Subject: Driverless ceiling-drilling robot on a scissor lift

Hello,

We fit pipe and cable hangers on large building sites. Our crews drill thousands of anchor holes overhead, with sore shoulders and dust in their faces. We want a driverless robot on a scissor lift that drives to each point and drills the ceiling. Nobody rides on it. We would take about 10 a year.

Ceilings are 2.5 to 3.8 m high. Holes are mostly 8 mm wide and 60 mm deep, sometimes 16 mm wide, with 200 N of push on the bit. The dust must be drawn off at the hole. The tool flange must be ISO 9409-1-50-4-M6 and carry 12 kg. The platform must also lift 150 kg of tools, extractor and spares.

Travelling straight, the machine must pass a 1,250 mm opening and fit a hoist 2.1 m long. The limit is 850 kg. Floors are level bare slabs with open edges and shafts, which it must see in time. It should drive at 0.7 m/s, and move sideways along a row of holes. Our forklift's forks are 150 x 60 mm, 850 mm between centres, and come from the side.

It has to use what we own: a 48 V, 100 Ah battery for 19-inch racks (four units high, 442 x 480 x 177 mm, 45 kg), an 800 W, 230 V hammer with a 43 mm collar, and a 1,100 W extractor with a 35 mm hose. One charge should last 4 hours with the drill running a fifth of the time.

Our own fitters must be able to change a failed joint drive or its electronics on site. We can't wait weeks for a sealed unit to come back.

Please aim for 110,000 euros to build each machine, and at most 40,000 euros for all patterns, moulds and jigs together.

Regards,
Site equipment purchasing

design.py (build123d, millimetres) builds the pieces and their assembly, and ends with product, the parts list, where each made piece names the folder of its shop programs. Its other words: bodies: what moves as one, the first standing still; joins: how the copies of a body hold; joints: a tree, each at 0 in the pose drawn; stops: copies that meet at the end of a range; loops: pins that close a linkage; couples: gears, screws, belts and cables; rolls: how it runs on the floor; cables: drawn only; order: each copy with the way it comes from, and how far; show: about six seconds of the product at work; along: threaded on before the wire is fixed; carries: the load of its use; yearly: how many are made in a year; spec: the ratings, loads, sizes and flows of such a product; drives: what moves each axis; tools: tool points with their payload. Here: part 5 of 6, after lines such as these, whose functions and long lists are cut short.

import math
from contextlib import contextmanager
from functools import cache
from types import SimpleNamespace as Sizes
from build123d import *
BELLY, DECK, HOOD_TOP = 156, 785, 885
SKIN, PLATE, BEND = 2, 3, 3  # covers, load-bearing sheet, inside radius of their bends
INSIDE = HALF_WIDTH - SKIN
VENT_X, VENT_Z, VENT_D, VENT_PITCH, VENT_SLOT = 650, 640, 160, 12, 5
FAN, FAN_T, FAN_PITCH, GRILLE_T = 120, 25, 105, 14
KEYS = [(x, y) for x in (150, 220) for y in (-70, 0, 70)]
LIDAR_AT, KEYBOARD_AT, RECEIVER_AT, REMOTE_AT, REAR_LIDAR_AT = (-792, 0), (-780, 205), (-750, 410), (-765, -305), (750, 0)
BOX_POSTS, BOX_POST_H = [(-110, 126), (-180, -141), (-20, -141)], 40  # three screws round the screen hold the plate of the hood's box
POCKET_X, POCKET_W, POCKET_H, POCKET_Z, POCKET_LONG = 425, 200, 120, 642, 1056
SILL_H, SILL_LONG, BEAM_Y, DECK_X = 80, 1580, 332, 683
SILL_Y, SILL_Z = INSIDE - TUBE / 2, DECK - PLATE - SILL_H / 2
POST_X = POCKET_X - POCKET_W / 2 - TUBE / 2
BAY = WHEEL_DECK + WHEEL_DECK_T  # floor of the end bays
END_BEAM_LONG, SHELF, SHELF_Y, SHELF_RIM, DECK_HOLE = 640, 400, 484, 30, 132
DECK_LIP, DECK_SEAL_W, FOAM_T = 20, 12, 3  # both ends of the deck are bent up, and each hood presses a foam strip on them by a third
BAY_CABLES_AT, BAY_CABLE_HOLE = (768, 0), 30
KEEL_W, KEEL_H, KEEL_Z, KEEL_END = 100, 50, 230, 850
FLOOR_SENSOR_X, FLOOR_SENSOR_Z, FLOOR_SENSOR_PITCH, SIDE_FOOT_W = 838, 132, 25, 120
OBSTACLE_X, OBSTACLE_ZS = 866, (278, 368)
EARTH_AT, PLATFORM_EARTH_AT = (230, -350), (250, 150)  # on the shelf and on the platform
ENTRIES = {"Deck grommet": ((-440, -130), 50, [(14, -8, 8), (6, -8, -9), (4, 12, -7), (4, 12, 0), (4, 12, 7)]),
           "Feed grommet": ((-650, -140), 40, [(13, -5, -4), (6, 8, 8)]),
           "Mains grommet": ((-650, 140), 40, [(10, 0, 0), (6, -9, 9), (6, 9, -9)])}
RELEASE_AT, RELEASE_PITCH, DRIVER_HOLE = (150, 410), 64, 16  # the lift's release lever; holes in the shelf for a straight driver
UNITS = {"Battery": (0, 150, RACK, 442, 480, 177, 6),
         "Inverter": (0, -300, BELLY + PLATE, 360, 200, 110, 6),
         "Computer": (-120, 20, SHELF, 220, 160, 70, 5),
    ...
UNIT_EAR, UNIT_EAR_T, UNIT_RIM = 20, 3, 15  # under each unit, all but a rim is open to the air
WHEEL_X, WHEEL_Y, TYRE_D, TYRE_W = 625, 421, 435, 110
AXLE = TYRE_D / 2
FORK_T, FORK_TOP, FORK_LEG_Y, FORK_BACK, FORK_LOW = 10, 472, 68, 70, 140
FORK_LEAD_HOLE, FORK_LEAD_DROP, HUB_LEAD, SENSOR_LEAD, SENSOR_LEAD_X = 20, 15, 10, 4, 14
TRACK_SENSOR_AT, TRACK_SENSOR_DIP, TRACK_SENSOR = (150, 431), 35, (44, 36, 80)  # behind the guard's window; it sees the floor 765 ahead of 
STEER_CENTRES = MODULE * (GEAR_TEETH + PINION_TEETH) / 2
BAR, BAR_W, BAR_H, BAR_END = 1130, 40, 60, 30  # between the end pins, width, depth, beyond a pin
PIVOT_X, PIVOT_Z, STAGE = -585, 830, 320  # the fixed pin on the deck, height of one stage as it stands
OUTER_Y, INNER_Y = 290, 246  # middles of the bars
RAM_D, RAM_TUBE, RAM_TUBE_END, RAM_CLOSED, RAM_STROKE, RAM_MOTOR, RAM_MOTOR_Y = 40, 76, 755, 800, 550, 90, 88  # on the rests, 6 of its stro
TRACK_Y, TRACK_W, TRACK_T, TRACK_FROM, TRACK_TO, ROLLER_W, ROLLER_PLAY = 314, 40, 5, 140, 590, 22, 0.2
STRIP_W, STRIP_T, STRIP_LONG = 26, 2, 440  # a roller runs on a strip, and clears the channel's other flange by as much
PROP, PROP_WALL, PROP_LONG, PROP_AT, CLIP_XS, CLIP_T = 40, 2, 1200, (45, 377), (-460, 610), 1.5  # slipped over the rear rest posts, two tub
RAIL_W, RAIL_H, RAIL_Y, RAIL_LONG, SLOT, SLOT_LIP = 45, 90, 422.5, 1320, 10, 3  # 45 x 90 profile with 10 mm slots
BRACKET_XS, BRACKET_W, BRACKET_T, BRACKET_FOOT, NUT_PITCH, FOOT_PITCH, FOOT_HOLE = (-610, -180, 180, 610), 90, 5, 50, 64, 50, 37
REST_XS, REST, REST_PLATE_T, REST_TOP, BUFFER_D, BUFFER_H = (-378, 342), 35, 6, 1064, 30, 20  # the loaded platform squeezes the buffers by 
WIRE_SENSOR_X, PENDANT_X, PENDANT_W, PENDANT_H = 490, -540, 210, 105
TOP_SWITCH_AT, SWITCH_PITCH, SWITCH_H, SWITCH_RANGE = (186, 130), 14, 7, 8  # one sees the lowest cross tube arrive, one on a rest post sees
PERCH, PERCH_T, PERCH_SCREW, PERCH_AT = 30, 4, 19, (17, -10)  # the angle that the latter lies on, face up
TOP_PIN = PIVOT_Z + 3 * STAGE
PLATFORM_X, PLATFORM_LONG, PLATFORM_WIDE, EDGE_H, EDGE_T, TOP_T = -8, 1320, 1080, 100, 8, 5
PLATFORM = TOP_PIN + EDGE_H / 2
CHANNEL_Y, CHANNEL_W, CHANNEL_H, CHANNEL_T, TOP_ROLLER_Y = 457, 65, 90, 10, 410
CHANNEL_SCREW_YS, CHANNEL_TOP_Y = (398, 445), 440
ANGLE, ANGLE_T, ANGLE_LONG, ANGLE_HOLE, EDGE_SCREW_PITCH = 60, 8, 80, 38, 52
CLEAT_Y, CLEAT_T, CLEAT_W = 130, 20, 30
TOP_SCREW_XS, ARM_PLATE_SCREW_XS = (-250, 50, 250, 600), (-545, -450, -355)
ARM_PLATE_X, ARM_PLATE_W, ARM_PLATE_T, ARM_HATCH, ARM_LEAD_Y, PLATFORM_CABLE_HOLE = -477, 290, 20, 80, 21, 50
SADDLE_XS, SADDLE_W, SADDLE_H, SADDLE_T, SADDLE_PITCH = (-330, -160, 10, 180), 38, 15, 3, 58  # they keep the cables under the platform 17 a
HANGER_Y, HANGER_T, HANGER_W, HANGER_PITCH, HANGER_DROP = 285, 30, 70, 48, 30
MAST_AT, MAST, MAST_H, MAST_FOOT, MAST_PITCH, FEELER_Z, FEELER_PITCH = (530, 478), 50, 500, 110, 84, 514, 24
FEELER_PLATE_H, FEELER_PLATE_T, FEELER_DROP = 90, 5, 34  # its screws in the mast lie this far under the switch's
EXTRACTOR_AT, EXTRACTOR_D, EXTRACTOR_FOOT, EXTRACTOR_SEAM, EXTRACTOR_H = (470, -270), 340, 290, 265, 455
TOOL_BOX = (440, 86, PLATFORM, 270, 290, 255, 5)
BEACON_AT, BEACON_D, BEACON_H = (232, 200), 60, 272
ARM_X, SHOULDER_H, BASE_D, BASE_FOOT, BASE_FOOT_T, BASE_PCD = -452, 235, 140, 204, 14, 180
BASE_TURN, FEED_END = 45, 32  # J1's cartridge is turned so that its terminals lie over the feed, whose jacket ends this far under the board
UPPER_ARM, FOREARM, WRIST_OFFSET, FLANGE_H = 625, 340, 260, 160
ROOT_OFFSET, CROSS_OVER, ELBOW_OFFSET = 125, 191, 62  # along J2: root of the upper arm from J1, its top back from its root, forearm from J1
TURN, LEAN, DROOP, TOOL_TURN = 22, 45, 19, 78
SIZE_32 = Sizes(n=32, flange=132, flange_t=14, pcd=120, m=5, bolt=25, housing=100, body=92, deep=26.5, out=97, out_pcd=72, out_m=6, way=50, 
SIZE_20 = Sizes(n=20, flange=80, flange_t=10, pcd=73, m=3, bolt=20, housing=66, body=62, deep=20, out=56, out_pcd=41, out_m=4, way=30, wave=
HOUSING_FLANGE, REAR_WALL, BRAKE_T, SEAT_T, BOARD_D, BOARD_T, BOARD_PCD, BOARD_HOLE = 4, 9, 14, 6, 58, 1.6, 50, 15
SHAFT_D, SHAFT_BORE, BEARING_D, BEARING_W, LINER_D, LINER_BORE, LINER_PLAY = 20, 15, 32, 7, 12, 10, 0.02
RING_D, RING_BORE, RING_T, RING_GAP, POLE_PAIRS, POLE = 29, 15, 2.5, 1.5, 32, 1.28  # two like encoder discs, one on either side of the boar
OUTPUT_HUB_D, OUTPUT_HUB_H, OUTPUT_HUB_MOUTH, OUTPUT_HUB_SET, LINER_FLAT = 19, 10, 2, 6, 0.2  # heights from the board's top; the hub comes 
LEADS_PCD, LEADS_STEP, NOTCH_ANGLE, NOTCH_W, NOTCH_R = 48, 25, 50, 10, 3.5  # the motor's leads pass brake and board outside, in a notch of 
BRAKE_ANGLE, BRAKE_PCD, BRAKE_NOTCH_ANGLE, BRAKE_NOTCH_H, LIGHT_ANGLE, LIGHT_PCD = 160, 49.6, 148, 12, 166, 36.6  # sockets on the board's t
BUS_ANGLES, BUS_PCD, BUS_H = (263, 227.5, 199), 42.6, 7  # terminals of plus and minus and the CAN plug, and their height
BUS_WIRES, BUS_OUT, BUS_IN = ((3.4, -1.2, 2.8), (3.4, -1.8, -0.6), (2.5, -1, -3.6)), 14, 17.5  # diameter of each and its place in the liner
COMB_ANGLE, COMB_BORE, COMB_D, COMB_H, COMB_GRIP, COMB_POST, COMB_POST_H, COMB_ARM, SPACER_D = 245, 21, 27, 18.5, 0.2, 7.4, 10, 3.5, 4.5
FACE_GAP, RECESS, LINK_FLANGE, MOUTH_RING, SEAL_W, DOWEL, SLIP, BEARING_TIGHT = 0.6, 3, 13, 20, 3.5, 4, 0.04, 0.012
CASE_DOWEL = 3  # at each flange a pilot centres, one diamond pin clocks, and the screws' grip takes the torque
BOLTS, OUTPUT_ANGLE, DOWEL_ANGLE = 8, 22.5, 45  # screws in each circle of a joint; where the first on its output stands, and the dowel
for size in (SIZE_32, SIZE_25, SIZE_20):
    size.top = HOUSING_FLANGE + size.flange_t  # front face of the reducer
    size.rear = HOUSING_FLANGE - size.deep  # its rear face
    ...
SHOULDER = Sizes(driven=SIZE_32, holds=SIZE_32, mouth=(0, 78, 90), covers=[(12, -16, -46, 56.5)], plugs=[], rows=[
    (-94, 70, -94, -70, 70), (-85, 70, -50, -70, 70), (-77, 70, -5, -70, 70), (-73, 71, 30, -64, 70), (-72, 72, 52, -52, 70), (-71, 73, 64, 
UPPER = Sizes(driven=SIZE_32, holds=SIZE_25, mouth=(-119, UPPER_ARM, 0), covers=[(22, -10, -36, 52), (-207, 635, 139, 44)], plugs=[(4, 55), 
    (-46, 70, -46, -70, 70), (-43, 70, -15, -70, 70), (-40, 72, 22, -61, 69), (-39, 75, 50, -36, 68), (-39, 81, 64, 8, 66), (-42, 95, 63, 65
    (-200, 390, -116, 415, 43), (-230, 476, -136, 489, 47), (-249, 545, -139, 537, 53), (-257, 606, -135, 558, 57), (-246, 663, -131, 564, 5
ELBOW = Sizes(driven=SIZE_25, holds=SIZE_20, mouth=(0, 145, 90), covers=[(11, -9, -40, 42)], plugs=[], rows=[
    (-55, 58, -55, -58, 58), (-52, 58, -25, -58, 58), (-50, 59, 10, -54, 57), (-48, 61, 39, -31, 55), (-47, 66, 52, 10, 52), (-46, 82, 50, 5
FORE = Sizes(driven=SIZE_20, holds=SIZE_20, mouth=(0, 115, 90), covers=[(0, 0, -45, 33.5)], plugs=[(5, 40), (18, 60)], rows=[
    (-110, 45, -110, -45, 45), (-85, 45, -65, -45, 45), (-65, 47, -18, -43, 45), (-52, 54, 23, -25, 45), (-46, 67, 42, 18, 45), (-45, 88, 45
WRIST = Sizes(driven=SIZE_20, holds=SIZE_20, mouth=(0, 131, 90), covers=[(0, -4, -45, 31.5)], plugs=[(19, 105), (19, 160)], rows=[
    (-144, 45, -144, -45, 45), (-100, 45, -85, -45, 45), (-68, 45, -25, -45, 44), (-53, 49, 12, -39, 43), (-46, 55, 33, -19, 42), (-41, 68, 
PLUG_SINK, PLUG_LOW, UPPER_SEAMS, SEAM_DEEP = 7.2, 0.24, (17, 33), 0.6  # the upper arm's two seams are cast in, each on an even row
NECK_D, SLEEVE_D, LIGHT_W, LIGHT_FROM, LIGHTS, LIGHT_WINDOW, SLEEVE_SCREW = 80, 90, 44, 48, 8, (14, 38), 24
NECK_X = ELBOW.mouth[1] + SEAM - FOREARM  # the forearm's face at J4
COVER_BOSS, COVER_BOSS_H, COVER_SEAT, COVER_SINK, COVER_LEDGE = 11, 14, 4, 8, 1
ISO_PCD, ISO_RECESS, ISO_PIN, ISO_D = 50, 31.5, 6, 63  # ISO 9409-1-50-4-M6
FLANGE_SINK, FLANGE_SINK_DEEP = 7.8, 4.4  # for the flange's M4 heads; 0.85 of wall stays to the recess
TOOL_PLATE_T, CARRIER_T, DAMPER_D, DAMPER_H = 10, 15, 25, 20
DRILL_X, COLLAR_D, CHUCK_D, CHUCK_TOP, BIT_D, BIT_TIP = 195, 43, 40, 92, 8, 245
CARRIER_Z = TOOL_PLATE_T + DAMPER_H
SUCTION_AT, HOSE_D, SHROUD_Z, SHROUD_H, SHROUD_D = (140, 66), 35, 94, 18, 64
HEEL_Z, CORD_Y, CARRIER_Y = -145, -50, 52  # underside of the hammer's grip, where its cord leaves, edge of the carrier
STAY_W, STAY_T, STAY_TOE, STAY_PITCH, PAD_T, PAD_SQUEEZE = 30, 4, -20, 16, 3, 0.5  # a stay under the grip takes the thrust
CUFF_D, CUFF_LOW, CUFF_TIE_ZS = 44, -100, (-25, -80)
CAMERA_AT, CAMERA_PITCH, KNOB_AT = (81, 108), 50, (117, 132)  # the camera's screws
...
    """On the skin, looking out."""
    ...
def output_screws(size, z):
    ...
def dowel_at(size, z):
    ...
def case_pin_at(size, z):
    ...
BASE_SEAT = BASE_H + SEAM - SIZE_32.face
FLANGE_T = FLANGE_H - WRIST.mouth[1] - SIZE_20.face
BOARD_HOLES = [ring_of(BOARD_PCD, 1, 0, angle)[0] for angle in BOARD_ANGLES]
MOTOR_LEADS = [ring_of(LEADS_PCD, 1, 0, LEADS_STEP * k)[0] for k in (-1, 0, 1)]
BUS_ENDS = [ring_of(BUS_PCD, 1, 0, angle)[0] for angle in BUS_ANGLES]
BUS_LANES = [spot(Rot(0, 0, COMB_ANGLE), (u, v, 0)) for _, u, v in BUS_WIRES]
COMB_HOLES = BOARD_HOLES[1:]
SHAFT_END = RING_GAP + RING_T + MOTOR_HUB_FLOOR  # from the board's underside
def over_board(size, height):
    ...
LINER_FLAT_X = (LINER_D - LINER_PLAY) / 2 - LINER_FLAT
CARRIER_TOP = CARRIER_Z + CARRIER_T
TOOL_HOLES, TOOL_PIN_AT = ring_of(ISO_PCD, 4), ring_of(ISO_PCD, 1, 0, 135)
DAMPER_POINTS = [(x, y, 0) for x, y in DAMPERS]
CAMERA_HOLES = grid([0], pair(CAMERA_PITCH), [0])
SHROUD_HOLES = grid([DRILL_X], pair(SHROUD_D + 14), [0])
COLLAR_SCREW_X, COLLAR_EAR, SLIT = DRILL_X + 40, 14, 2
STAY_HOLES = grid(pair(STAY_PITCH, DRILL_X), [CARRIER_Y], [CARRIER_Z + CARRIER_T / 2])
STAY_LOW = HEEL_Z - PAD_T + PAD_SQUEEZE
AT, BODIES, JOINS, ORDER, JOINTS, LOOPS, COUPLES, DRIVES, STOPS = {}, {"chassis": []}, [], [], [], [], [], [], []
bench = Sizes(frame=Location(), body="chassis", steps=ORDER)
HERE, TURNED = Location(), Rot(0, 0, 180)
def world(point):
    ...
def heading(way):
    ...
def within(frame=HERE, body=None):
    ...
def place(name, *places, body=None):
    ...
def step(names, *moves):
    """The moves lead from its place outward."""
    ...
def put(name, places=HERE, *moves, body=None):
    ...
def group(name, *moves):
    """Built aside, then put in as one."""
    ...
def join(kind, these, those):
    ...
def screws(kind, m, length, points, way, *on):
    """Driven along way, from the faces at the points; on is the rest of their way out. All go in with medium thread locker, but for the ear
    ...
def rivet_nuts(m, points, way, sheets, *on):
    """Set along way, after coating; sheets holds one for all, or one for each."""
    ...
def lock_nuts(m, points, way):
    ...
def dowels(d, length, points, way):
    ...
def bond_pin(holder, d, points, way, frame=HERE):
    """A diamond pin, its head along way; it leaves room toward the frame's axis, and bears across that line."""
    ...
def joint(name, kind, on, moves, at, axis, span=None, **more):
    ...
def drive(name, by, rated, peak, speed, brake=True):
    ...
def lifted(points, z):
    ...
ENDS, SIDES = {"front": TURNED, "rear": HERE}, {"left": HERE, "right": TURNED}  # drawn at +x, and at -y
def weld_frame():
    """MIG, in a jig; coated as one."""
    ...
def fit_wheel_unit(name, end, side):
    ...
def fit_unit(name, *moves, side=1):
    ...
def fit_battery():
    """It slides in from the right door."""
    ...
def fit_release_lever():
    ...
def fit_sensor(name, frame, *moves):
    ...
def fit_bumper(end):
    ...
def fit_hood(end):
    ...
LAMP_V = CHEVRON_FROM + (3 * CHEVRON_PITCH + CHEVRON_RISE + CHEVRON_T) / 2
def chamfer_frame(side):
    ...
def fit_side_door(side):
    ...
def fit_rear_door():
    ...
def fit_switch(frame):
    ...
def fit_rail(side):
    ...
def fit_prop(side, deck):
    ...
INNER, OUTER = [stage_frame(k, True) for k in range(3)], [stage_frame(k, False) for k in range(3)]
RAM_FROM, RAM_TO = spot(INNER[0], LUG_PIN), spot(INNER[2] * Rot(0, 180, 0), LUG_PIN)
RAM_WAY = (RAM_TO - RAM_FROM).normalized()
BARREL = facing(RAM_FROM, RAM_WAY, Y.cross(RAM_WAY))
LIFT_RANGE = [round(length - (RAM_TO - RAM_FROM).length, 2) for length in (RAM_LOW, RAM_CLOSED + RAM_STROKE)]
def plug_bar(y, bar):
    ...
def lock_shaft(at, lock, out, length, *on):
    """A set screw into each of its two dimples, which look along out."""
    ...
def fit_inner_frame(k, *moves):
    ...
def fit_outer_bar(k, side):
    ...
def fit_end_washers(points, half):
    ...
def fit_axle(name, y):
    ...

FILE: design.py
def fit_lift():
    with group("scissors", X * 140, Z * 300):
        far = []
        for k in range(3):
            fit_inner_frame(k, *[-Y * 80, Z * 300] * bool(k))
            for outer in ((0, 1), (2,), ())[k]:
                far.append(fit_outer_bar(outer, 1))
        for k in range(3):
            near, pins = fit_outer_bar(k, -1), BAR_PINS[k == 0:3 - (k == 2)]
            with within(OUTER[k], f"outer {k + 1}"):
                fit_end_washers([(s, 0) for s in pins], OUTER_OUT)
                for s in filter(None, pins):
                    lock_shaft((s, 0, 0), STAGE_LOCK, X * math.copysign(1, s), 10)
                plug_bar(OUTER_Y, far[k])
                plug_bar(-OUTER_Y, near)
        ram = step(place("Ram barrel", BARREL, body="barrel") + place("Ram rod", Pos(RAM_TO - RAM_FROM) * BARREL, body="rod"), Z * 900)
        for k in (0, 2):
            with within(INNER[k] * Rot(0, 90 * k, 0), f"inner {k + 1}"):
                put("Ram pin", facing(LUG_PIN, Y, -Z), -Y * 90)
                lock_shaft(LUG_PIN, RAM_LOCK, -Z, 20)
                fit_end_washers([(LUG_PIN.X, LUG_PIN.Z)], LUG_OUT)
        with within(INNER[0], "inner 1"):
            fit_axle("Base", BASE_ROLLER_Y)
        with within(OUTER[2], "outer 3"):
            fit_axle("Top", TOP_ROLLER_Y)
    put("Base pivot", facing((PIVOT_X, 0, PIVOT_Z), Y, Z), -Y * 1000)
    lock_shaft((PIVOT_X, 0, PIVOT_Z), BASE_LOCK, Z, 20)
    fit_end_washers([(PIVOT_X, PIVOT_Z)], RAIL_OUT + BRACKET_T)
    for body, frame, y, places in (("outer 1", OUTER[0], OUTER_Y, (-200, 300)), ("inner 2", INNER[1], INNER_Y, (-280, 250)), ("outer 3", OUTER[2], OUTER_Y, (-380, -200)), ("inner 3", INNER[2], INNER_Y, (-260,))):
        for side in BOTH:
            with within(frame, body):
                bar = next(name for name in BODIES[body] if name.startswith("Bar-") and AT["Bar"][int(name[4:]) - 1].position.Y * side > 0)
                ties = place("Cable tie", *(Pos(s, side * y) for s in places))
                bench.steps.append({"put": ties, "in_place": "tied"})
                join("tie", [bar], ties)
    pin = lambda frame, s: spot(frame, (s * BAR / 2, 0, 0))
    for name, on, moves, at in (("base pivot", "chassis", "outer 1", pin(OUTER[0], -1)), ("cross 1", "outer 1", "inner 1", pin(OUTER[0], 0)), ("front pin 1", "inner 1", "outer 2", pin(OUTER[1], -1)),
                                ("cross 2", "outer 2", "inner 2", pin(OUTER[1], 0)), ("front pin 2", "inner 2", "outer 3", pin(OUTER[2], -1)), ("cross 3", "outer 3", "inner 3", pin(OUTER[2], 0)),
                                ("platform pivot", "inner 3", "platform", pin(INNER[2], -1)), ("ram eye", "inner 1", "barrel", RAM_FROM)):
        joint(name, "hinge", on, moves, at, Y)
    joint("lift", "slide", "barrel", "rod", spot(BARREL, (0, 0, RAM_TUBE_END)), RAM_WAY, LIFT_RANGE)
    STOPS.append({"joint": "lift", "at": LIFT_RANGE[0], "between": ["Left channel-1", "Buffer-1"]})
    drive("lift", ram, 20000, 25000, 25)
    for between, at in ((["outer 1", "inner 2"], pin(OUTER[0], 1)), (["outer 2", "inner 3"], pin(OUTER[1], 1)), (["inner 3", "rod"], RAM_TO)):
        LOOPS.append({"between": between, "at": world(at), "axis": heading(Y)})
    for between, at in ((["chassis", "inner 1"], pin(INNER[0], 1)), (["platform", "outer 3"], pin(OUTER[2], 1))):
        LOOPS.append({"between": between, "at": world(at), "axis": heading(Y), "type": "slot", "along": heading(X)})


def fit_earth(at, length, *on):
    """On a spot that is masked from the coat."""
    put("Earth lug", Pos(at), Z * 20, *on)
    screws("Cap", 5, length, [Vector(at) + Z * 0.8], -Z, *on)


def fit_end_plate(k):
    x, out = EDGE_X[k], X * (2 * k - 1)
    put("Cleat", [Pos(CLEAT_XS[k], y) for y in pair(2 * CLEAT_Y)], out * 50)
    screws("Countersunk", 5, 12, grid([CLEAT_XS[k]], pair(2 * CLEAT_Y), [UNDER + TOP_T]), -Z)
    put("End plate", facing((x, 0, 0), out, Y), out * 50)
    face = x + out.X * EDGE_T
    screws("Countersunk", 6, 20, grid([face], pair(2 * CLEAT_Y), EDGE_ZS), -out)
    screws("Countersunk", 6, 16, grid([face], pair(2 * (EDGE_Y - ANGLE_HOLE)), EDGE_ZS), -out)
    screws("Countersunk", 5, 20, [(face, side * y, z) for side in BOTH for y, z in CHANNEL_END_POINTS], -out)


def fit_platform():
    top = UNDER + TOP_T
    with group("platform", -X * 220, Z * 200):
        plate = put("Platform top", Pos(0, 0, UNDER))
        channels = step(place("Left channel", Pos(0, -CHANNEL_Y)) + place("Right channel", Pos(0, CHANNEL_Y)), -Z * 50)
        for side, beam in zip(BOTH, channels):
            join("glue", [beam], put("Running strip", Pos(TRACK_X, side * (TOP_ROLLER_Y + ROLLER_W / 2), UNDER - CHANNEL_T - STRIP_T), -Y * side * 60))
        screws("Countersunk", 5, 12, grid(TOP_SCREW_XS, pair(2 * CHANNEL_TOP_Y), [top]), -Z)
        put("Arm plate", Pos(0, 0, top), Z * 50)
        screws("Cap", 8, 25, lifted(ARM_PLATE_POINTS, top + ARM_PLATE_T - 8.5), -Z)
        put("Hanger", [Pos(PIVOT_X, y) for y in pair(2 * HANGER_Y)], -Z * 120)
        screws("Cap", 8, 30, lifted(HANGER_POINTS, top + ARM_PLATE_T - 8.5), -Z)
        for side in BOTH:
            out = Y * side
            put("Standoff", [facing((x, side * CHANNEL_Y, z), out) for x, z in SPACER_POINTS], out * 100)
            put("Side plate", facing((0, side * EDGE_Y, 0), out, X), out * 50)
            screws("Countersunk", 6, 20, [(x, side * PLATFORM_WIDE / 2, z) for x, z in SPACER_POINTS], -out)
            put("Corner angle", [facing((x, side * EDGE_Y, 0), -Z * side * way, X * way) for x, way in zip(EDGE_X, (1, -1))], -Z * 120)
            screws("Countersunk", 6, 16, grid(CORNER_SCREW_XS, [side * PLATFORM_WIDE / 2], EDGE_ZS), -out)
            with within(Pos(MAST_AT[0], side * MAST_AT[1], top)):
                with group(f"{'left' if side < 0 else 'right'} mast", Z * 50):
                    foot = put("Mast foot")
                    mast = put("Mast", HERE if side > 0 else TURNED, Z * 50)
                    join("weld", foot, mast)
                    join("press", mast, put("Mast plug", Pos(0, 0, MAST_H), Z * 30))
                    back = facing((0, -side * MAST / 2, FEELER_Z), out, -X * side)
                    rivet_nuts(5, [spot(back, p) for p in shifted(FEELER_HOLES, (0, -FEELER_DROP))], out, mast)
                    put("Feeler plate", back, -out * 40)
                    screws("Cap", 5, 16, [spot(back, p) for p in shifted(FEELER_HOLES, (0, -FEELER_DROP), -FEELER_PLATE_T)], out)
                    put("Feeler switch", back, out * 70)
                    screws("Cap", 4, 40, [spot(back, p) for p in lifted(FEELER_HOLES, 35)], -out)
                screws("Cap", 6, 12, lifted(MAST_HOLES, -TOP_T), Z)
        fit_end_plate(0)
        join("snap", plate, put("Platform grommet", Pos(*PLATFORM_CABLES_AT, top), Z * 30))
        put("Cable saddle", [Pos(x, PLATFORM_CABLES_AT[1], UNDER) for x in SADDLE_XS], -Z * 100)
        screws("Button", 4, 8, lifted(SADDLE_POINTS, UNDER - SADDLE_T), Z)
        join("snap", plate, put("Hatch grommet", facing((ARM_X, 0, UNDER), -Z, X), -Z * 100))
        fit_earth((*PLATFORM_EARTH_AT, top), 16)
        lock_nuts(5, [(*PLATFORM_EARTH_AT, UNDER)], -Z)
        for names, at, holes, m in ((("Extractor", "Extractor band"), EXTRACTOR_AT, EXTRACTOR_HOLES, 6), (("Tool box",), TOOL_BOX, TOOL_BOX_HOLES, 5), (("Beacon", "Beacon lens"), BEACON_AT, BEACON_HOLES, 5)):
            step([place(name, Pos(at[0], at[1], top))[0] for name in names], *([-X * 400, Z * 300] if m == 6 else [Z * 300]))
            screws("Cap", m, 16, shifted(holes, at, UNDER), Z)
    put("Platform pivot", facing((PIVOT_X, 0, 0), Y, -Z), -Y * 1150)
    lock_shaft((PIVOT_X, 0, 0), HANGER_Y, -Z, 20, -Z * 120, -X * 500)
    fit_end_washers([(PIVOT_X, 0)], PLATFORM_WIDE / 2)
    fit_end_plate(1)


# The links' own frames, as the arm stands
ARM_FOOT = Pos(ARM_X, 0, PLATFORM + ARM_PLATE_T)
HUB = ARM_FOOT * Pos(0, 0, SHOULDER_H) * Rot(0, 0, 180 + TURN)  # x is the axis of J2
LINKS = {"Shoulder": HUB * facing((0, 0, 0), Y, Z), "Upper arm": HUB * Pos(ROOT_OFFSET) * Rot(90 - LEAN, 0, 0)}
LINKS["Elbow"] = LINKS["Upper arm"] * Pos(ELBOW_OFFSET - ROOT_OFFSET, UPPER_ARM) * Rot(90 + LEAN + DROOP, 0, 0)
LINKS["Forearm"] = LINKS["Elbow"] * facing((0, FOREARM, 0), -Z, Y)
LINKS["Wrist"] = facing(spot(LINKS["Forearm"], (0, WRIST_OFFSET, 0)), aim(HUB, X).cross(Z), aim(HUB, X))
TOOL = Pos(spot(LINKS["Wrist"], (0, FLANGE_H, 0))) * Rot(0, 0, TOOL_TURN)
FLANGE = TOOL * Pos(0, 0, -FLANGE_T)
SHAPES = dict(zip(LINKS, (SHOULDER, UPPER, ELBOW, FORE, WRIST)))
ARM_BODIES = ["platform", *(name.lower() for name in LINKS), "tool"]
SEATS = [ARM_FOOT * Pos(0, 0, BASE_SEAT) * Rot(0, 0, BASE_TURN), *(LINKS[name] * cartridge_frame(SHAPES[name]) for name in LINKS)]
FACES = [*(LINKS[name] * driven_frame(SHAPES[name]) for name in LINKS), FLANGE]
JOINT_SIZES = [SIZE_32, *(link.holds for link in SHAPES.values())]
FOLD, UNFOLD = 90 + LEAN + DROOP, 60  # the elbow as it stands, and how far it opens before the wrist swings
# The ranges are those of the bare arm: within them the hammer or its bellows can meet upper arm, forearm or platform, and the controller keeps them away.
# It drills only with the hammer turned inboard of the wrist, where 200 N of thrust ask 43 to 60 N m of J4, and it limits the thrust by the motors' currents.
ARM_RANGES = [(-180, 180), (LEAN - 90, LEAN + 90), (-160 - FOLD, 160 - FOLD), (-100, 100), (-180, 180), (-360, 360)]
ARM_RATINGS = {32: (280, 459, 120), 25: (140, 217, 180), 20: (60, 113, 180)}  # N m within the reducer's greatest mean torque and the motor's at 75 %, its peak N m, degrees a second


def fit_bearing(z, rotor, reach):
    return step(place("Bearing outer ring", Pos(0, 0, z)) + place("Bearing inner ring", Pos(0, 0, z), body=rotor), Z * reach)

def fit_cartridge(k):
    size, name, (on, moves) = JOINT_SIZES[k], f"J{k + 1}", ARM_BODIES[k:k + 2]
    n, rotor, reach = size.n, f"{name} rotor", 30 - size.board
    output = SEATS[k].inverse() * FACES[k] * Pos(0, 0, -size.face)
    with within(SEATS[k], on):
        with group(f"{name} cartridge", Z * (reach + 20)):
            housing = put(f"Housing {n}")
            rear = fit_bearing(size.floor - BEARING_W, rotor, reach)
            shaft = put(f"Rotor shaft {n}", HERE, Z * reach, body=rotor)
            motor = step(place(f"Stator {n}") + place(f"Rotor {n}", body=rotor), Z * reach)
            front = fit_bearing(size.front, rotor, reach)
            shield = put(f"Shield {n}", HERE, Z * reach)
            reducer = step(place(f"Reducer case {n}") + place(f"Reducer output {n}", output, body=moves) + place(f"Wave generator {n}", body=rotor), Z * reach)
            liner = put(f"Liner {n}", HERE, -Z * (reach + 20), body=moves)
            steady = step(place("Steady outer ring", Pos(0, 0, size.board + SHAFT_END), body=rotor) + place("Steady inner ring", Pos(0, 0, size.board + SHAFT_END), body=moves), -Z * 40)
            brake = step(place(f"Brake magnet {n}", Pos(0, 0, size.back)) + place(f"Brake hub {n}", Pos(0, 0, size.back), body=rotor), -Z * 50)
            with within(Pos(0, 0, size.board), rotor):
                hub = put("Motor hub", HERE, -Z * 40)
                join("glue", hub, put("Motor ring", Pos(0, 0, RING_GAP), -Z * 30))
            put(f"Board seat {n}", Pos(0, 0, size.board), -Z * 50)
            put("Driver board", Pos(0, 0, size.board) * Rot(180, 0, 0), -Z * 20)
            with within(Pos(0, 0, over_board(size, 0))):
                screws("Cap", 3, 30, BOARD_HOLES[:1], Z)
                with group(f"{name} output hub", -Z * 20), within(body=moves):
                    join("glue", put("Output hub"), put("Output ring", Pos(0, 0, -RING_GAP - RING_T), Z * 10))
                with within(body=moves):
                    screws("Set", 3, 4, [(LINER_FLAT_X + 4, 0, -OUTPUT_HUB_SET)], -X)
                with group(f"{name} comb", -Z * 20):
                    join("glue", put("Lead comb"), put("Comb spacer", [Pos(p) for p in lifted(COMB_HOLES, -COMB_POST_H)], -Z * 20))
                screws("Cap", 3, 40, lifted(COMB_HOLES, -COMB_POST_H), Z)
            join("glue", housing, rear[:1] + motor[:1])
            join("glue", shield, front[:1])
            join("press", shaft, rear[1:] + front[1:])
            join("glue", shaft, motor[1:] + reducer[2:] + brake[1:] + steady[:1] + hub)  # retaining compound: 5 N m at most, under 1 MPa
            join("glue", liner, reducer[1:2])
        screws("Cap", size.m, size.bolt, ring_of(size.pcd, BOLTS, size.top - size.m - 1), -Z)
        join("press", reducer[:1], put(f"Seal {n}", Pos(0, 0, size.top), Z * 30))
        joint(name, "hinge", on, moves, (0, 0, size.top - 5.5), Z, ARM_RANGES[k], **({"after": {"J3": -UNFOLD}} if k > 2 else {}))
        joint(rotor, "hinge", on, rotor, (0, 0, size.floor - BEARING_W / 2), Z)
    COUPLES.append({"follows": rotor, "drive": name, "ratio": -size.ratio, "between": [reducer[2], reducer[1]], "unit": True})
    drive(name, motor, *ARM_RATINGS[n])


def fit_arm():
    """Links and flange get their pins on the bench, so that the compound has cured before a reducer is near."""
    with within(ARM_FOOT, "platform"):
        join("press", ["Arm plate-1"], dowels(DOWEL, 20, [(-BASE_PCD / 2, 0, -10)], Z))
        bond_pin(["Arm plate-1"], DOWEL, [(BASE_PCD / 2, 0, 0)], Z)
        with group("arm base", Z * 50):
            bond_pin(put("Arm base"), CASE_DOWEL, case_pin_at(SIZE_32, 0), Z, ARM_FOOT.inverse() * SEATS[0])
        screws("Cap", 8, 30, lifted(BASE_HOLES, BASE_FOOT_T), -Z)
    for k, (name, link) in enumerate(SHAPES.items()):
        fit_cartridge(k)
        size = link.driven
        with within(LINKS[name], name.lower()):
            with group(name.lower(), X * 60):
                casting = put(name)
                bond_pin(casting, DOWEL, dowel_at(size, RECESS), -Z, driven_frame(link))
                bond_pin(casting, CASE_DOWEL, case_pin_at(link.holds, 0), Z, cartridge_frame(link))
                if link is FORE:
                    neck = facing((NECK_X, 0, 0), X, Z)
                    join("press", casting, put("Light bush", facing((NECK_X + LIGHT_FROM + LIGHT_W / 2, NECK_D / 2 - 0.5, 0), Y), Y * 20))
                    put("Light band", neck, -X * 110)
                    put("Light sleeve", neck, -X * 110)
                    for side in BOTH:
                        screws("Countersunk", 3, 8, [spot(neck, (side * (SLEEVE_D / 2 - 0.3), 0, SLEEVE_SCREW))], -Z * side)
            screws("Cap", size.out_m, 16 if size.out_m == 4 else 20, [spot(driven_frame(link), p) for p in output_screws(size, LINK_FLANGE)], -X, *([X * 50, Y * 200] if link is SHOULDER else [X * 120] * (link is UPPER)))
    fit_cartridge(5)
    for name, link in SHAPES.items():
        with within(LINKS[name], name.lower()):
            for cover, which in zip(link.covers, (f"{name} root", f"{name} top") if link is UPPER else (name,)):
                out = aim(seat_frame(*cover), Z)
                with group(f"{which.lower()} cover", out * 80):
                    join("glue", put(f"{which} cover"), put(f"{which} gasket", HERE, -out * 20))
                screws("Cap", 4, 10, cover_screws(cover, COVER_SEAT), -out)
            for frame in plug_frames(link):
                screws("Countersunk", 3, 6, [spot(frame, (0, 0, -PLUG_LOW))], -aim(frame, Z))


def fit_tool():
    with group("tool flange", aim(FLANGE, Z) * 30):
        flange = put("Tool flange", FLANGE)
        bond_pin(flange, DOWEL, dowel_at(SIZE_20, RECESS), -Z, FLANGE)
        bond_pin(flange, ISO_PIN, TOOL_PIN_AT, Z, TOOL)
    with within(FLANGE):
        screws("Cap", 4, 16, output_screws(SIZE_20, FLANGE_T - FLANGE_SINK_DEEP), -Z)
        join("press", flange, put("Flange bush", Pos(0, 0, FLANGE_T - 5), Z * 20))
    with within(TOOL):
        with group("tool plate", Z * 50):
            put("Tool plate")
            put("Damper", [Pos(p) for p in lifted(DAMPER_POINTS, TOOL_PLATE_T)], Z * 30)
            lock_nuts(6, DAMPER_POINTS, -Z)
        screws("Cap", 6, 16, lifted(TOOL_HOLES, TOOL_PLATE_T), -Z)
        with group("hammer", Z * 300):
            carrier = put("Carrier", Pos(0, 0, CARRIER_Z))
            with within(Pos(DRILL_X)):
                hammer = step(place("Hammer body") + place("Hammer grip") + place("Chuck", body="spindle") + place("Bit", body="spindle"), -Z * 250)
                join("clamp", carrier, hammer[:1])
                screws("Cap", 6, 25, [(COLLAR_SCREW_X - DRILL_X, -COLLAR_EAR, CARRIER_Z + CARRIER_T / 2)], Y)
                shroud = put("Shroud", HERE, Z * 250)
                join("press", shroud, put("Bellows", HERE, Z * 150))
                joint("drill", "hinge", "tool", "spindle", (0, 0, CARRIER_Z), Z)
            screws("Cap", 4, 16, lifted(SHROUD_HOLES, CARRIER_TOP + 5), -Z)
            step([place(name, Pos(*CAMERA_AT, CARRIER_Z))[0] for name in ("Camera", "Camera lens")], -Z * 50)
            screws("Cap", 4, 20, shifted(CAMERA_HOLES, CAMERA_AT, CARRIER_TOP), -Z)
            put("Knob", facing((*KNOB_AT, CARRIER_Z), -Z), -Z * 40)
            with group("stay", -Z * 220):
                stay = put("Hammer stay")
                join("glue", stay, put("Stay pad", Pos(DRILL_X, 0, STAY_LOW), Z * 20, -Y * 60))
            screws("Cap", 5, 16, [Vector(p) + Y * STAY_T for p in STAY_HOLES], -Y)
        screws("Cap", 6, 20, lifted(DAMPER_POINTS, CARRIER_TOP), -Z)
        cuff = put("Hose cuff", Pos(*SUCTION_AT), -Z * 60)
        join("press", shroud, cuff)
        ties = place("Hose tie", *(Pos(0, 0, z) for z in CUFF_TIE_ZS))
        bench.steps.append({"put": ties, "in_place": "tied"})
        join("tie", cuff + stay, ties)
    drive("drill", hammer[::2], 4, 20, 5400, False)


def build():
    deck = weld_frame()
    join("snap", ["Floor-1"], put("Floor grommet", [Pos(side * SIDE_LEAD_X, side * SIDE_FOOT_Y, BELLY + PLATE) for side in BOTH], Z * 20))
    rivet_nuts(5, [(*EARTH_AT, SHELF)], -Z, ["Shelf-1"], -Y * 400)
    fit_earth((*EARTH_AT, SHELF), 12, -Y * 400)
    for name in ("Inverter", "Computer", "Tilt sensor", "Lift driver", "Arm controller", "Power box", "Safety controller"):
        fit_unit(name, Z * (45 if UNITS[name][2] < SHELF else 10), Y * math.copysign(700, UNITS[name][1]))
    fit_release_lever()
    fit_battery()
    for end, frame in ENDS.items():
        with within(frame):
            for side in BOTH:
                fit_unit("Wheel driver", Z * 60, X * 380, side=side)
            fit_unit("Bay module", Z * 60, X * 380)
            fit_sensor("Floor sensor", facing((FLOOR_SENSOR_X, KEEL_W / 2, FLOOR_SENSOR_Z), -Y, X), X * 100)
            for z in OBSTACLE_ZS:
                fit_sensor("Obstacle sensor", facing((OBSTACLE_X - 6, KEEL_W / 2, z), -Y, Z), -X * 120, Y * 700)
            fit_bumper(end)
    for end, end_name in zip(BOTH, ENDS):
        for side, side_name in zip(BOTH, SIDES):
            fit_wheel_unit(f"{end_name} {side_name}", end, side)
    for side, frame in zip(BOTH, SIDES.values()):
        with within(frame):
            fit_sensor("Floor sensor", facing((PLATE - SIDE_FOOT_W / 2, -SIDE_FOOT_Y, FLOOR_SENSOR_Z), X, Y), -Y * 120)
        fit_rail(side)
        fit_prop(side, deck)
    for name, (at, *_) in ENTRIES.items():
        join("snap", deck, put(name, Pos(*at, DECK), Z * 30))
    fit_switch(Pos(*TOP_SWITCH_AT, DECK) * TURNED)
    fit_lift()
    with within(Pos(0, 0, TOP_PIN), "platform"):
        fit_platform()
    fit_arm()
    with within(body="tool"):
        fit_tool()
    for side, frame in SIDES.items():
        with within(frame):
            fit_side_door(side)
    tops = []
    for end, frame in ENDS.items():
        with within(frame):
            join("glue", deck, put("Deck seal", Pos(DECK_X, 0, DECK + DECK_LIP), X * 20))
            tops += fit_hood(end)
    fit_rear_door()
    join("rests", put("Keyboard", Pos(*KEYBOARD_AT, HOOD_TOP), Z * 100), tops[:1])
    with within(Pos(*REMOTE_AT, HOOD_TOP)):
        remote = place("Remote case") + place("Remote top") + place("Remote cap", *(facing(p, -Y) for p in REMOTE_SOCKETS)) + place("Strap")
        join("rests", step(remote, Z * 10, -X * 400)[:1], tops[:1])


build()


# Electrics
# 48 V, 150 A on 35 mm2: battery -> isolator, main fuse and two contactors in the power box -> a fuse for each branch. The battery is charged through the socket in the power box.
#   Four wheel drivers, each 32 A on 6 mm2: a hub motor (15 A, 30 A peak, on 2.5 mm2) and a steering servo (6 A, 12 A peak, on 1.5 mm2), with their brakes and encoders in the same cable.
#   Lift driver, 32 A on 6 mm2: actuator (25 A, 40 A peak, on 4 mm2), brake, encoder. Inverter, 80 A on 16 mm2.
#   Arm controller, 40 A on 6 mm2, 80 A for 2 s: two PTFE wires of 4 mm2, which bear that fuse's current, and a CAN pair go from board to board through the hollow joints, on ring lugs. J6's board ends the CAN line with 120 ohm.
#   Each board drives its motor (20 A, 30 A for 2 s; J1 and J2 need 17 and 27), pulses its 24 V brake behind a 1 A fuse, and reads its two encoder discs, its phase currents and its temperature.
#   The light band takes 12 V and its data from a socket of J5's board, behind a 0.5 A fuse. Nothing thinner than the bus hangs on it unfused.
# 24 V, 20 A: converter in the power box, with a fuse for each branch -> computer, safety controller, tilt sensor, both bay modules (floor, track and obstacle sensors; at the rear also stop buttons, fans, lamps and lidar), height sensor, limit switches,
#   the hood box (stop buttons, fans, lamps, screen, keys, lidar and receiver of the front hood, through one trunk with a plug and a loop long enough to draw the hood off),
#   and, 4 A on 1 mm2 up the scissors, the tool box (relays, signal tower, and the camera over its Ethernet lead). The front fans blow in and the rear ones out, so that air crosses the middle bay over the fork pockets.
# Data: Ethernet from the computer to both bay modules (lidars, screen), the safety controller, the arm controller and the tool box (camera); CAN from the bay modules to the wheel drivers, and from the computer to the lift driver.
# 230 V, 13 A, screened: inverter -> tool box -> hammer and extractor, each on a relay. The frame is earthed at the inverter and the platform at the tool box, each on a screw of its own.
# Safety: a yellow two-channel cable runs from the safety controller to each wheel driver (torque off, limited speed), the lift driver (torque off, down only) and the arm controller (stop), and brings back their state.
#   Another runs up the scissors, through the tool box's terminals to both whisker switches in series: either of them sets the lift to down only.
#   With the platform off its rests the wheel drivers watch 0.15 m/s on the motors' own encoders. Beyond 2 degrees of tilt wheels and arm are stopped, and the lift is set to down only.
#   Any stop button, and the one on the remote, opens both channels: the drives ramp down at 0.1 g, then the contactors drop, and every brake closes.
# Floor: from 0.8 m/s that stop takes 324 mm, and 80 more to react. The track sensors see an edge, opening or kerb 765 ahead of each leading wheel, in its own track; to go sideways the forks turn their guards outward.
#   On any other heading a wheel runs on floor that they haven't seen, and the speed is held to 0.15 m/s, which stops in 27 mm, within the lead of the floor sensors.
# The scissors are open: a hand could be caught between the bars, so the signal tower warns, and the lift comes down only while a key of the remote is held.
#   Without power it is let down by the release lever behind the right door, at the speed of the actuator's limiter. For work under the platform both service props go on.

CABLES = []


def via(body, frame, *points):
    return [(body, spot(frame, p)) for p in points]


def cable(d, corners, finish="black rubber", bend=4.3):
    """Straight from corner to corner, and rounded at each."""
    ways = [(b[1] - a[1]).normalized() for a, b in zip(corners, corners[1:])]
    stops = [(*corners[0], ways[0])]
    for (body, corner), a, b in zip(corners[1:], ways, ways[1:]):
        reach = max(bend * d * math.tan(math.radians(a.get_angle(b)) / 2), 1)
        stops += [(body, corner - a * reach, a), (body, corner + b * reach, b)]
    stops.append((*corners[-1], ways[-1]))
    stops = [s for s, after in zip(stops, stops[1:]) if (after[1] - s[1]).dot(s[2]) > 0.5] + stops[-1:]
    CABLES.append({"d": d, "finish": finish, "through": [[body, world(point), heading(way)] for body, point, way in stops]})


def inside(d, *points, frame=HERE, finish="black rubber"):
    cable(d, via("chassis", frame, *points), finish)


def port(name, way, u=0, v=0):
    """A point on a face of a unit, u along the face and v up or across it."""
    x, y, z, long, wide, high, _ = UNITS[name]
    middle = Vector(x + way.X * long / 2, y + way.Y * wide / 2, z + (1 + way.Z) * high / 2)
    return middle + (X * u + Y * v if way.Z else (Y if way.X else X) * u + Z * v)


def over(point, z):
    return Vector(point.X, point.Y, z)


SAFE = "#e8c21a rubber"  # the two-channel cables of the safety circuit
DUCT, RISER = SILL_Z, POST_X  # cables cross the fork pockets at this height, and pass the shelf at this x
LOW_DUCT = POCKET_Z + POCKET_H / 2 + 10  # those that turn up through the deck


def wire_middle_bay():
    for u, v, y, finish in ((-120, 35, 60, "red rubber"), (-80, -5, 10, "black rubber")):
        a, b = port("Battery", Y, u, v) + Y * UNIT_EAR_T, port("Power box", -X, y)
        inside(12, a, a + Y * 55, (-RISER, a.Y + 55, a.Z), (-RISER, b.Y, b.Z), b, finish=finish)
    for k, finish in enumerate(("red rubber", "black rubber")):
        a, b = port("Power box", -Y, 20 * k - 100, 25 + 15 * k), port("Inverter", -X, -15 * k, 25 - 15 * k)
        inside(9, a, a - Y * (65 - 15 * k), (-RISER, a.Y - 65 + 15 * k, a.Z), (-RISER, a.Y - 65 + 15 * k, b.Z), (-RISER, b.Y, b.Z), b, finish=finish)
    a, b = Vector(*EARTH_AT, SHELF + 2.5) + X * 17.8, port("Inverter", X, EARTH_AT[1] - UNITS["Inverter"][1])
    inside(3.5, a, (RISER, a.Y, a.Z), (RISER, a.Y, b.Z), b, finish="#8fbf1f rubber")
    inside(13, port("Power box", -Y, 110, 35), port("Arm controller", Y, 40, 10))
    a, b = port("Power box", -Y, 120, -40), port("Lift driver", Y, 40, 2.5)
    inside(13, a, a - Y * 70, (b.X, a.Y - 70, b.Z), b)
    inside(6, port("Power box", -Y, -30, -25), port("Computer", Y, 0, 5))
    inside(7, port("Power box", X, 12, -15), port("Safety controller", -X, 0, 5))
    inside(5, port("Computer", -Y, 0, 5), port("Arm controller", Y, -100, -50))
    inside(5, port("Computer", X, 0, -10), port("Lift driver", -X, 0, 2.5))
    a, b = port("Computer", Y, 80, 15), port("Safety controller", -Y, -20, 5)
    inside(5, a, a + Y * 80, (b.X, a.Y + 80, b.Z), b)
    inside(6, port("Safety controller", -Y, 35, -15), port("Lift driver", Y, 65, 7.5), finish=SAFE)
    inside(6, port("Safety controller", -Y, -45, 35), port("Arm controller", Y, 145, -10), finish=SAFE)
    a, b = port("Tilt sensor", X, 0, 3), port("Safety controller", X)
    inside(5, a, (RISER - 40, a.Y, a.Z), (RISER - 40, b.Y, b.Z), b)
    for side in BOTH:
        a, b = Vector(side * SIDE_LEAD_X, side * SIDE_FOOT_Y, FLOOR_SENSOR_Z + 15), port("Safety controller", Z, 40, side * 20)
        inside(4, a, over(a, 185), (RISER - 40, a.Y, 185), (RISER, side * 430, 300), (RISER, side * 430, 620), over(b, 620), b)


def on_hood_box(way, u=0, v=0):
    """A point on a face of the hood's box, in the console's frame; it hangs the other way up."""
    x, y, z = port("Hood box", way, u, v)
    return Vector(x, y, -z - 2 * SKIN - BOX_POST_H)


def wire_hood(end, frame):
    """The rear hood's leads are plugged in through its door; those of the front hood stay in it."""
    for side in BOTH:
        corner, fan = chamfer_frame(side), Vector(VENT_X + FAN / 2, side * (INSIDE - SKIN - FAN_T / 2), VENT_Z + 15)
        ends = [(d, spot(corner, point), -aim(corner, Z) * 25) for d, point in ((5, (0, 0, PLATE - 47)), (3, (0, LAMP_V, -SKIN - 8)), (3, (0, -LAMP_V, -SKIN - 8)))] + [(3, fan, X * 70)]
        for k, (d, b, lead) in enumerate(ends):
            a = on_hood_box(Z, side * (55 - 10 * k), 20) if end < 0 else port("Bay module", Z, 40, side * (60 - 10 * k))
            start = [spot(CONSOLE, a), spot(CONSOLE, a - Z * 25)] if end < 0 else [a, over(a, 640)]
            inside(d, *start, (780, side * 300, b.Z), b + lead, b, frame=frame)
    if end > 0:
        a, b = port("Bay module", Z, -15, -30), Vector(*REAR_LIDAR_AT, HOOD_TOP)
        inside(6, a, over(a, 680), over(b, 760), b, frame=frame)
        return
    for d, u, at in ((6, 40, LIDAR_AT), (5, -40, RECEIVER_AT)):
        a, b = spot(CONSOLE, on_hood_box(Y, u)), Vector(-at[0], -at[1], HOOD_TOP)
        inside(d, a, over(a, 840), over(b, 840), b, frame=frame)
    a = on_hood_box(-Y, 0, -5)
    inside(6, a, (a.X, -55, a.Z), (a.X, -55, -30), frame=frame * CONSOLE)
    for k, key in enumerate(KEYS):
        a = on_hood_box(X, 10 * k - 25, -5)
        inside(3, a, a + X * 130, (*key, a.Z), (*key, -32), frame=frame * CONSOLE)
    a, b = spot(CONSOLE, on_hood_box(Z, 0, -10)), port("Bay module", Z, 35, -45)
    inside(12, a, over(a, 740) - X * 70, (725, 290, 740), (725, 290, 625), (725, 70, 625), over(b, 630), b, frame=frame)


def wire_end_bay(end, frame):
    name = "front" if end < 0 else "rear"
    at = lambda point: spot(frame, point)
    for side in BOTH:
        flip = lambda p: Vector(*(v * k for v, k in zip(p, (1, side, 1))))
        a, b = port("Power box", Z, end * 40 + side * 20, -80), at(flip(port("Wheel driver", Z)))
        inside(13, a, over(a, 630), (end * 260, b.Y, DUCT), over(b, DUCT), b)
        a, b = port("Safety controller", Z, end * 15, 30 + side * end * 10), at(flip(port("Wheel driver", Z, 30, 25)))
        inside(6, a, over(a, 650 + side * end * 10), (end * 260, b.Y, DUCT), over(b, DUCT), b, finish=SAFE)
        inside(5, flip(port("Bay module", Y)), flip(port("Wheel driver", -Y, -30)), frame=frame)
        a, servo = port("Wheel driver", Y, 60), Vector(WHEEL_X + STEER_CENTRES, WHEEL_Y - 29, BAY + 130)
        inside(9, *(flip(p) for p in (a, a + Y * 50, servo - Y * 60, servo)), frame=frame)
        a, hole, back = port("Wheel driver", Y, -45), FORK_UNDER - FORK_LEAD_DROP, WHEEL_Y - FORK_LEG_Y - 46
        fork = f"{name} {'left' if side * end < 0 else 'right'} fork"
        cable(HUB_LEAD, via("chassis", frame, *(flip(p) for p in (a, a + Y * 50, (a.X, 350, 610), (WHEEL_X, WHEEL_Y, 610))))
              + via(fork, frame, *(flip(p) for p in ((WHEEL_X, WHEEL_Y, hole), (WHEEL_X, back, hole), (WHEEL_X, back, AXLE), (WHEEL_X, WHEEL_Y - FORK_LEG_Y - 6, AXLE)))), bend=3.3)
        a, x, b = port("Bay module", Z, 0, 55), WHEEL_X + SENSOR_LEAD_X, Vector(WHEEL_X, WHEEL_Y) + spot(track_sensor_frame(), (0, -TRACK_SENSOR[1] / 2, FORK_LEG_Y))
        cable(SENSOR_LEAD, via("chassis", frame, *(flip(p) for p in (a, over(a, 635), (WHEEL_X, 350, 635), (x, WHEEL_Y, 635))))
              + via(fork, frame, *(flip(p) for p in ((x, WHEEL_Y, hole + 1), (b.X - 10, WHEEL_Y, hole + 1), b))), SAFE, 3.3)
    for k, (point, way) in enumerate((((FLOOR_SENSOR_X + 18, 35, FLOOR_SENSOR_Z + 15), Z), *(((OBSTACLE_X - 24, -10 * k, z), -X) for k, z in enumerate(OBSTACLE_ZS)))):
        a, hole, p = port("Bay module", Z, 15, 12 * k - 12), Vector(*BAY_CABLES_AT, 0) + Y * (6 - 6 * k), Vector(point)
        low = [(hole.X, -60, 420), (hole.X, -60, 185), (795, 0, 180), over(p, 180)] if k == 0 else [over(p + way * 22, 420), p + way * 22]
        inside(4, a, over(a, 600), over(hole, 600), over(hole, 470), *low, p, frame=frame)
    a, b = port("Bay module", Z, -15, 0), port("Safety controller", Z, end * 20, 0)
    inside(8, at(a), at(over(a, DUCT)), (end * 260, 60, DUCT), over(b, 640), b)
    a, b = at(port("Bay module", Z, -40, -30 * end)), port("Computer", Z, end * 60, 20)
    inside(6, a, over(a, DUCT), (end * 260, -30, DUCT), over(b, 620), b)
    wire_hood(end, frame)


def up_the_lift(side, d, shift):
    """Before the bars' front ends onto the lowest one, then on top of the bars, with a loop at each pin."""
    top, outer, inner = BAR_H / 2 + d / 2 + 0.5, side * (OUTER_Y + shift), side * (INNER_Y - shift)
    turn_in, end = side * (OUTER_Y - 150 - shift), BAR / 2 + 55 + shift
    return (via("outer 1", OUTER[0], (-440, outer, top), (500, outer, top), (end, outer, top + 4)) + via("inner 2", INNER[1], (end - 12, turn_in, top + 20), (470, turn_in, top + 2), (340, inner, top), (-340, inner, top), (-470, turn_in, top + 2), (12 - end, turn_in, top + 12))
            + via("outer 3", OUTER[2], (-end, outer, top + 10), (-470, outer, top), (55 + shift, outer, top + 3)) + via("inner 3", INNER[2], (30 + shift, turn_in, top + 20), (-60, turn_in, top + 10), (-170, inner, top), (-415 + shift, inner, top)))


def through_deck(name, k, high):
    (x, y), _, leads = ENTRIES[name]
    x, y = x + leads[k][1], y + leads[k][2]
    return via("chassis", HERE, (-270, y, LOW_DUCT), (x, y, LOW_DUCT), (x, y, high))


def to_platform(name, k, side, shift):
    """From under the deck to the top of the scissors."""
    rise, d = through_deck(name, k, PIVOT_Z + 42), ENTRIES[name][2][k][0]
    x, _, z = rise[-1][1]
    return rise + via("chassis", HERE, (x, side * (OUTER_Y + shift), z)) + up_the_lift(side, d, shift)

def wire_lift():
    a = port("Arm controller", Z, -100, 80)
    cable(13, via("chassis", HERE, a, over(a, LOW_DUCT - 30)) + to_platform("Feed grommet", 0, -1, 6)
          + via("platform", HERE, (ARM_X, -ARM_LEAD_Y, TOP_PIN - 5), (ARM_X, -ARM_LEAD_Y, PLATFORM + ARM_PLATE_T + BASE_SEAT + over_board(SIZE_32, FEED_END))), bend=3.6)
    # Ethernet, 230 V, 24 V and the safety cable lie side by side in the saddles under the platform
    a, b, c, s = port("Computer", Z, 0, -40), port("Inverter", X, 0, 25), port("Power box", Z, -100, -50), port("Safety controller", Z, 0, -35)
    hole, box = Vector(*PLATFORM_CABLES_AT), Vector(TOOL_BOX[0] - TOOL_BOX[3] / 2 + 2, PLATFORM_CABLES_AT[1], PLATFORM + 60)
    for entry, k, side, shift, lane, start, finish in (("Feed grommet", 1, -1, -8, -12, [a, over(a, 660)], "black rubber"), ("Mains grommet", 2, 1, -9, -5.5, [s, over(s, 600), (100, 131, 660)], SAFE),
                                                       ("Mains grommet", 0, 1, 0, 3.5, [b, (RISER, b.Y, b.Z), (RISER, b.Y, 650), (100, 140, 680)], "black rubber"), ("Mains grommet", 1, 1, 9, 12, [c, over(c, 650)], "black rubber")):
        d = ENTRIES[entry][2][k][0]
        low, y, x = PLATFORM - TOP_T - SADDLE_H + d / 2, hole.Y + lane, hole.X + d / 2
        run = [(SADDLE_XS[0] - 75, y if side > 0 else -100, low), *[(SADDLE_XS[0] - 75, y, low)] * (side < 0), (x, y, low), (x, y, box.Z), (box.X, y, box.Z)]
        cable(d, via("chassis", HERE, *start) + to_platform(entry, k, side, shift) + via("platform", HERE, *run), finish, 3.6)
    # The actuator's lead and its release cable lie in a loose bight on the deck, which the rising barrel takes up
    a, b = port("Lift driver", Z), Vector(*RELEASE_AT, SHELF + 75)
    for k, (d, start, along, out) in enumerate(((14, [a, over(a, 680)], 160, 0), (6, [b, over(b, 660)], 210, 17))):
        rise, low = through_deck("Deck grommet", k, DECK + 58), DECK + 8
        y = rise[0][1].Y
        cable(d, via("chassis", HERE, *start) + rise + via("chassis", HERE, (-340, y, DECK + 58), (-220, y, low), (40 + out, y, low), (40 + out, RAM_MOTOR_Y + out, low))
              + via("barrel", BARREL, (105, RAM_MOTOR_Y, RAM_HEAD + along), (RAM_MOTOR / 2 - 3, RAM_MOTOR_Y, RAM_HEAD + along)), bend=3.6)
    a, low, high = port("Safety controller", Z, -40, -30), DECK + 4, RAIL_TOP + 42
    (x, y), post, edge = TOP_SWITCH_AT, REST_XS[0] + REST / 2 + PERCH_AT[0], PROP_AT[1] - 40
    perch = Vector(post, RAIL_Y + PERCH_AT[1] - 6, PERCH_Z + SWITCH_H / 2)
    ends = [[(-300, -170, low), (60, -edge, low), (60, -edge, high), (400, -385, high), (420, -RAIL_Y - 42, high + 70), (410, -RAIL_Y - 42, high), (WIRE_SENSOR_X - 22, -RAIL_Y - 42, high)],
            [(-300, -160, low), (x, -160, low), (x, y - 6, low)], [(post, -90, low), (post, edge, low), (post, edge, RAIL_TOP + 20), over(perch - Y * 22, RAIL_TOP + 70), perch - Y * 22, perch]]
    for k, rest in enumerate(ends):
        start, rise = a + Y * 15 * k, through_deck("Deck grommet", k + 2, DECK + 22)
        cable(4, via("chassis", HERE, start, over(start, 660)) + rise + via("chassis", HERE, over(rise[-1][1], low) + X * 45, *rest))
    cable(1, via("chassis", HERE, (WIRE_SENSOR_X, -RAIL_Y, RAIL_TOP + 105)) + via("platform", HERE, (WIRE_SENSOR_X, -RAIL_Y, TOP_PIN - CHANNEL_H / 2)), "stainless steel")


def wire_platform():
    x0, y0, x1, y1, low = TOOL_BOX[0] - TOOL_BOX[3] / 2 + 2, TOOL_BOX[1] - TOOL_BOX[4] / 2 + 2, TOOL_BOX[0] + TOOL_BOX[3] / 2 - 2, TOOL_BOX[1] + TOOL_BOX[4] / 2 - 2, PLATFORM + 20
    cable(5, via("platform", HERE, (x0, BEACON_AT[1], low), (BEACON_AT[0] + BEACON_D / 2, BEACON_AT[1], low)))
    for side, y in zip(BOTH, (y0 + 30, y1 - 30)):
        switch = Vector(MAST_AT[0] + 20, side * (MAST_AT[1] - 8), PLATFORM + FEELER_Z + 15)
        down = switch + X * 9
        cable(5, via("platform", HERE, (x1, y, low), (645, y, low), (645, side * 420, low), (610, switch.Y, low), over(down, low + 60), down - Z * 120, switch + X * 30 - Z * 50, switch + X * 30, switch))
    x, y = PLATFORM_EARTH_AT
    cable(3.5, via("platform", HERE, (x + 17.8, y, PLATFORM + 2.5), (x + 35, y, PLATFORM + 2.5), (x0, y, low - 8)), "#8fbf1f rubber")
    x, y = EXTRACTOR_AT
    cable(8, via("platform", HERE, (x1, y0 + 70, low), (680, y0 + 70, low), (690, y - 60, low + 30), (x + EXTRACTOR_D / 2 + 50, y, PLATFORM + 300), (x + EXTRACTOR_D / 2 - 2, y, PLATFORM + 300)))
    # Cord and camera lead are taped to the hose, and a loose bight of all three, 1.4 m long, lies on the platform for the arm to take up
    port_at, hang = HOSE_PORT + Vector(x, y, PLATFORM), [(-676, -25, 2215), (-603, 62, 2060), (-470, 150, 1960)]
    bight = [(-250, 400), (80, 400), (80, -20), (-230, -20), (-230, port_at.Y), (-60, port_at.Y)]
    cable(HOSE_D, via("tool", TOOL, (*SUCTION_AT, CUFF_LOW + 40), (*SUCTION_AT, -190)) + via("platform", HERE, *hang, *lifted(bight, low), port_at - X * 70, port_at), bend=3.4)
    lead = (CAMERA_AT[0] + 8, CAMERA_AT[1] - 34)
    for d, start, aside, by, y in ((8, [(DRILL_X, CORD_Y, HEEL_Z), (DRILL_X, CORD_Y, -220)], (-8, 22, 0), 24, GRIP_YS[0]), (5, [(*lead, CARRIER_Z - 44), (*lead, -70), (SUCTION_AT[0] - 22, SUCTION_AT[1], -190)], (-18, 26, 0), 33, GRIP_YS[1])):
        grip, along = Vector(TOOL_BOX[:3]) + Vector(GRIP_X, y, GRIP_Z), lifted(beside(bight, by), low)
        cable(d, via("tool", TOOL, *start) + via("platform", HERE, *(Vector(p) + Vector(aside) for p in hang), *along[:-1], (200 - by, *along[-1][1:]), (200 - by, grip.Y, grip.Z), grip))


BUS_FINISHES, TIGHT = ("red rubber", "black rubber", "blue rubber"), 3.05  # the arm's wires bend at this many diameters


def polar(r, angle, z, across=0):
    return spot(Rot(0, 0, angle), (r, across, z))


def wire_cartridge(on, seat, size):
    """The leads of motor and brake pass brake and board outside, and come down on the board's top."""
    d, rim = size.wire, size.brake / 2
    for k, pad in enumerate(MOTOR_LEADS[::-1]):
        across, high = (k - 1) * (d + 0.1), over_board(size, (TIGHT + 0.2 + k) * d)
        past = [polar(r, NOTCH_ANGLE, z, across) for r, z in ((size.leads / 2, size.seat - size.end), (rim + d / 2 + 0.5, size.back + 3), (rim + d / 2 + 0.5, high))]
        cable(d, via(on, seat, *past, (*pad[:2], high), (*pad[:2], over_board(size, 0))), "red rubber", TIGHT)
    past = [polar(r, BRAKE_NOTCH_ANGLE, z) for r, z in ((rim, size.board + BRAKE_NOTCH_H - 2), (rim + 1, size.board + SEAT_T + 1), (rim + 1, over_board(size, BUS_H + 4.5)))]
    cable(1.2, via(on, seat, *past, *(polar(BRAKE_PCD / 2, BRAKE_ANGLE, over_board(size, h)) for h in (BUS_H + 4.5, BUS_H))), "blue rubber", TIGHT)  # a flat twin lead


def wire_arm():
    """The wires that come and those that go on share a board's terminals and its comb; the latter turn into the liner."""
    routes = [[(-70, 0, 0)], [(5, 0, 0), (10, 80, 0), (-55, 220, 0), (-158, 400, 0), (-229, 545, 0)], [(-38, 0, 0)], [(-90, 0, 0)], [(-65, 0, 0)]]
    reaches = (58, 40, 28, 40, 28)  # from a board's middle, where they come in over its rim
    at = lambda size, point, height: Vector(*tuple(point)[:2], over_board(size, height))
    for k, size in enumerate(JOINT_SIZES):
        wire_cartridge(ARM_BODIES[k], SEATS[k], size)
    for i, ((d, _, shift), lane, end, finish) in enumerate(zip(BUS_WIRES, BUS_LANES, map(Vector, BUS_ENDS), BUS_FINISHES)):
        core = Vector(BUS_ENDS[1]) + (end - Vector(BUS_ENDS[1])) / 4
        cable(d, via("platform", SEATS[0], *(at(SIZE_32, p, h) for p, h in ((core, FEED_END), (core, FEED_END - 5), (end, BUS_H + 5), (end, BUS_H)))), finish, TIGHT)
        for k, name in enumerate(LINKS):
            (on, moves), (size, after) = ARM_BODIES[k:k + 2], JOINT_SIZES[k:k + 2]
            across, rise = aim(SEATS[k + 1], polar(1, COMB_ANGLE + 90, 0)), end + (lane - end).normalized() * (BUS_OUT - BUS_H)
            twist = polar(1, COMB_ANGLE + 90, 0).get_signed_angle(aim(SEATS[k].inverse(), across), Z)
            liner = [spot(Rot(0, 0, twist * n / 4), lane) + Z * (size.board + (size.top - size.board) * n / 4) for n in range(5)]
            cable(d, via(on, SEATS[k], at(size, end, BUS_H), at(size, rise, BUS_OUT), at(size, lane, BUS_OUT), *liner[:2]) + via(moves, SEATS[k], *liner[2:]) + [(body, p + across * shift) for body, p in via(moves, LINKS[name], *routes[k])]
                  + via(moves, SEATS[k + 1], polar(-reaches[k], COMB_ANGLE, over_board(after, BUS_IN), shift), at(after, lane, BUS_IN), at(after, end, BUS_IN), at(after, end, BUS_H)), finish, TIGHT)
    hole, socket = NECK_X + LIGHT_FROM + LIGHT_W / 2, [polar(LIGHT_PCD / 2, LIGHT_ANGLE, over_board(SIZE_20, h)) for h in (BUS_H - 1, BUS_IN)]
    cable(3, via("forearm", SEATS[4], *socket) + via("forearm", LINKS["Forearm"], (-90, 18, 8), (hole, 18, 0), (hole, NECK_D / 2, 0)), bend=3.4)


wire_middle_bay()
for end, frame in zip(BOTH, ENDS.values()):
    wire_end_bay(end, frame)
wire_lift()
wire_platform()
wire_arm()


def copies(name, piece):
    return [at * piece for at in AT[name]]


if __name__ == "__main__":
    assembly = Compound(children=[
        *copies("Fork pocket", make_fork_pocket()),  # Fork pocket
        *copies("Sill", make_sill()),  # Sill
        *copies("Beam", make_beam()),  # Beam
        *copies("Door post", make_door_post()),  # Door post
        *copies("Shelf", make_shelf()),  # Shelf
        *copies("Floor", make_floor()),  # Floor
        *copies("Battery runner", make_battery_runner()),  # Battery runner
        *copies("Rack post", make_rack_post()),  # Rack post
        *copies("Cross tube", make_cross_tube()),  # Cross tube
        *copies("End post", make_end_post()),  # End post
        *copies("Wheel deck", make_wheel_deck()),  # Wheel deck
        *copies("Upstand", make_upstand()),  # Upstand
        *copies("End beam", make_end_beam()),  # End beam
        *copies("Well wall", make_well_wall()),  # Well wall
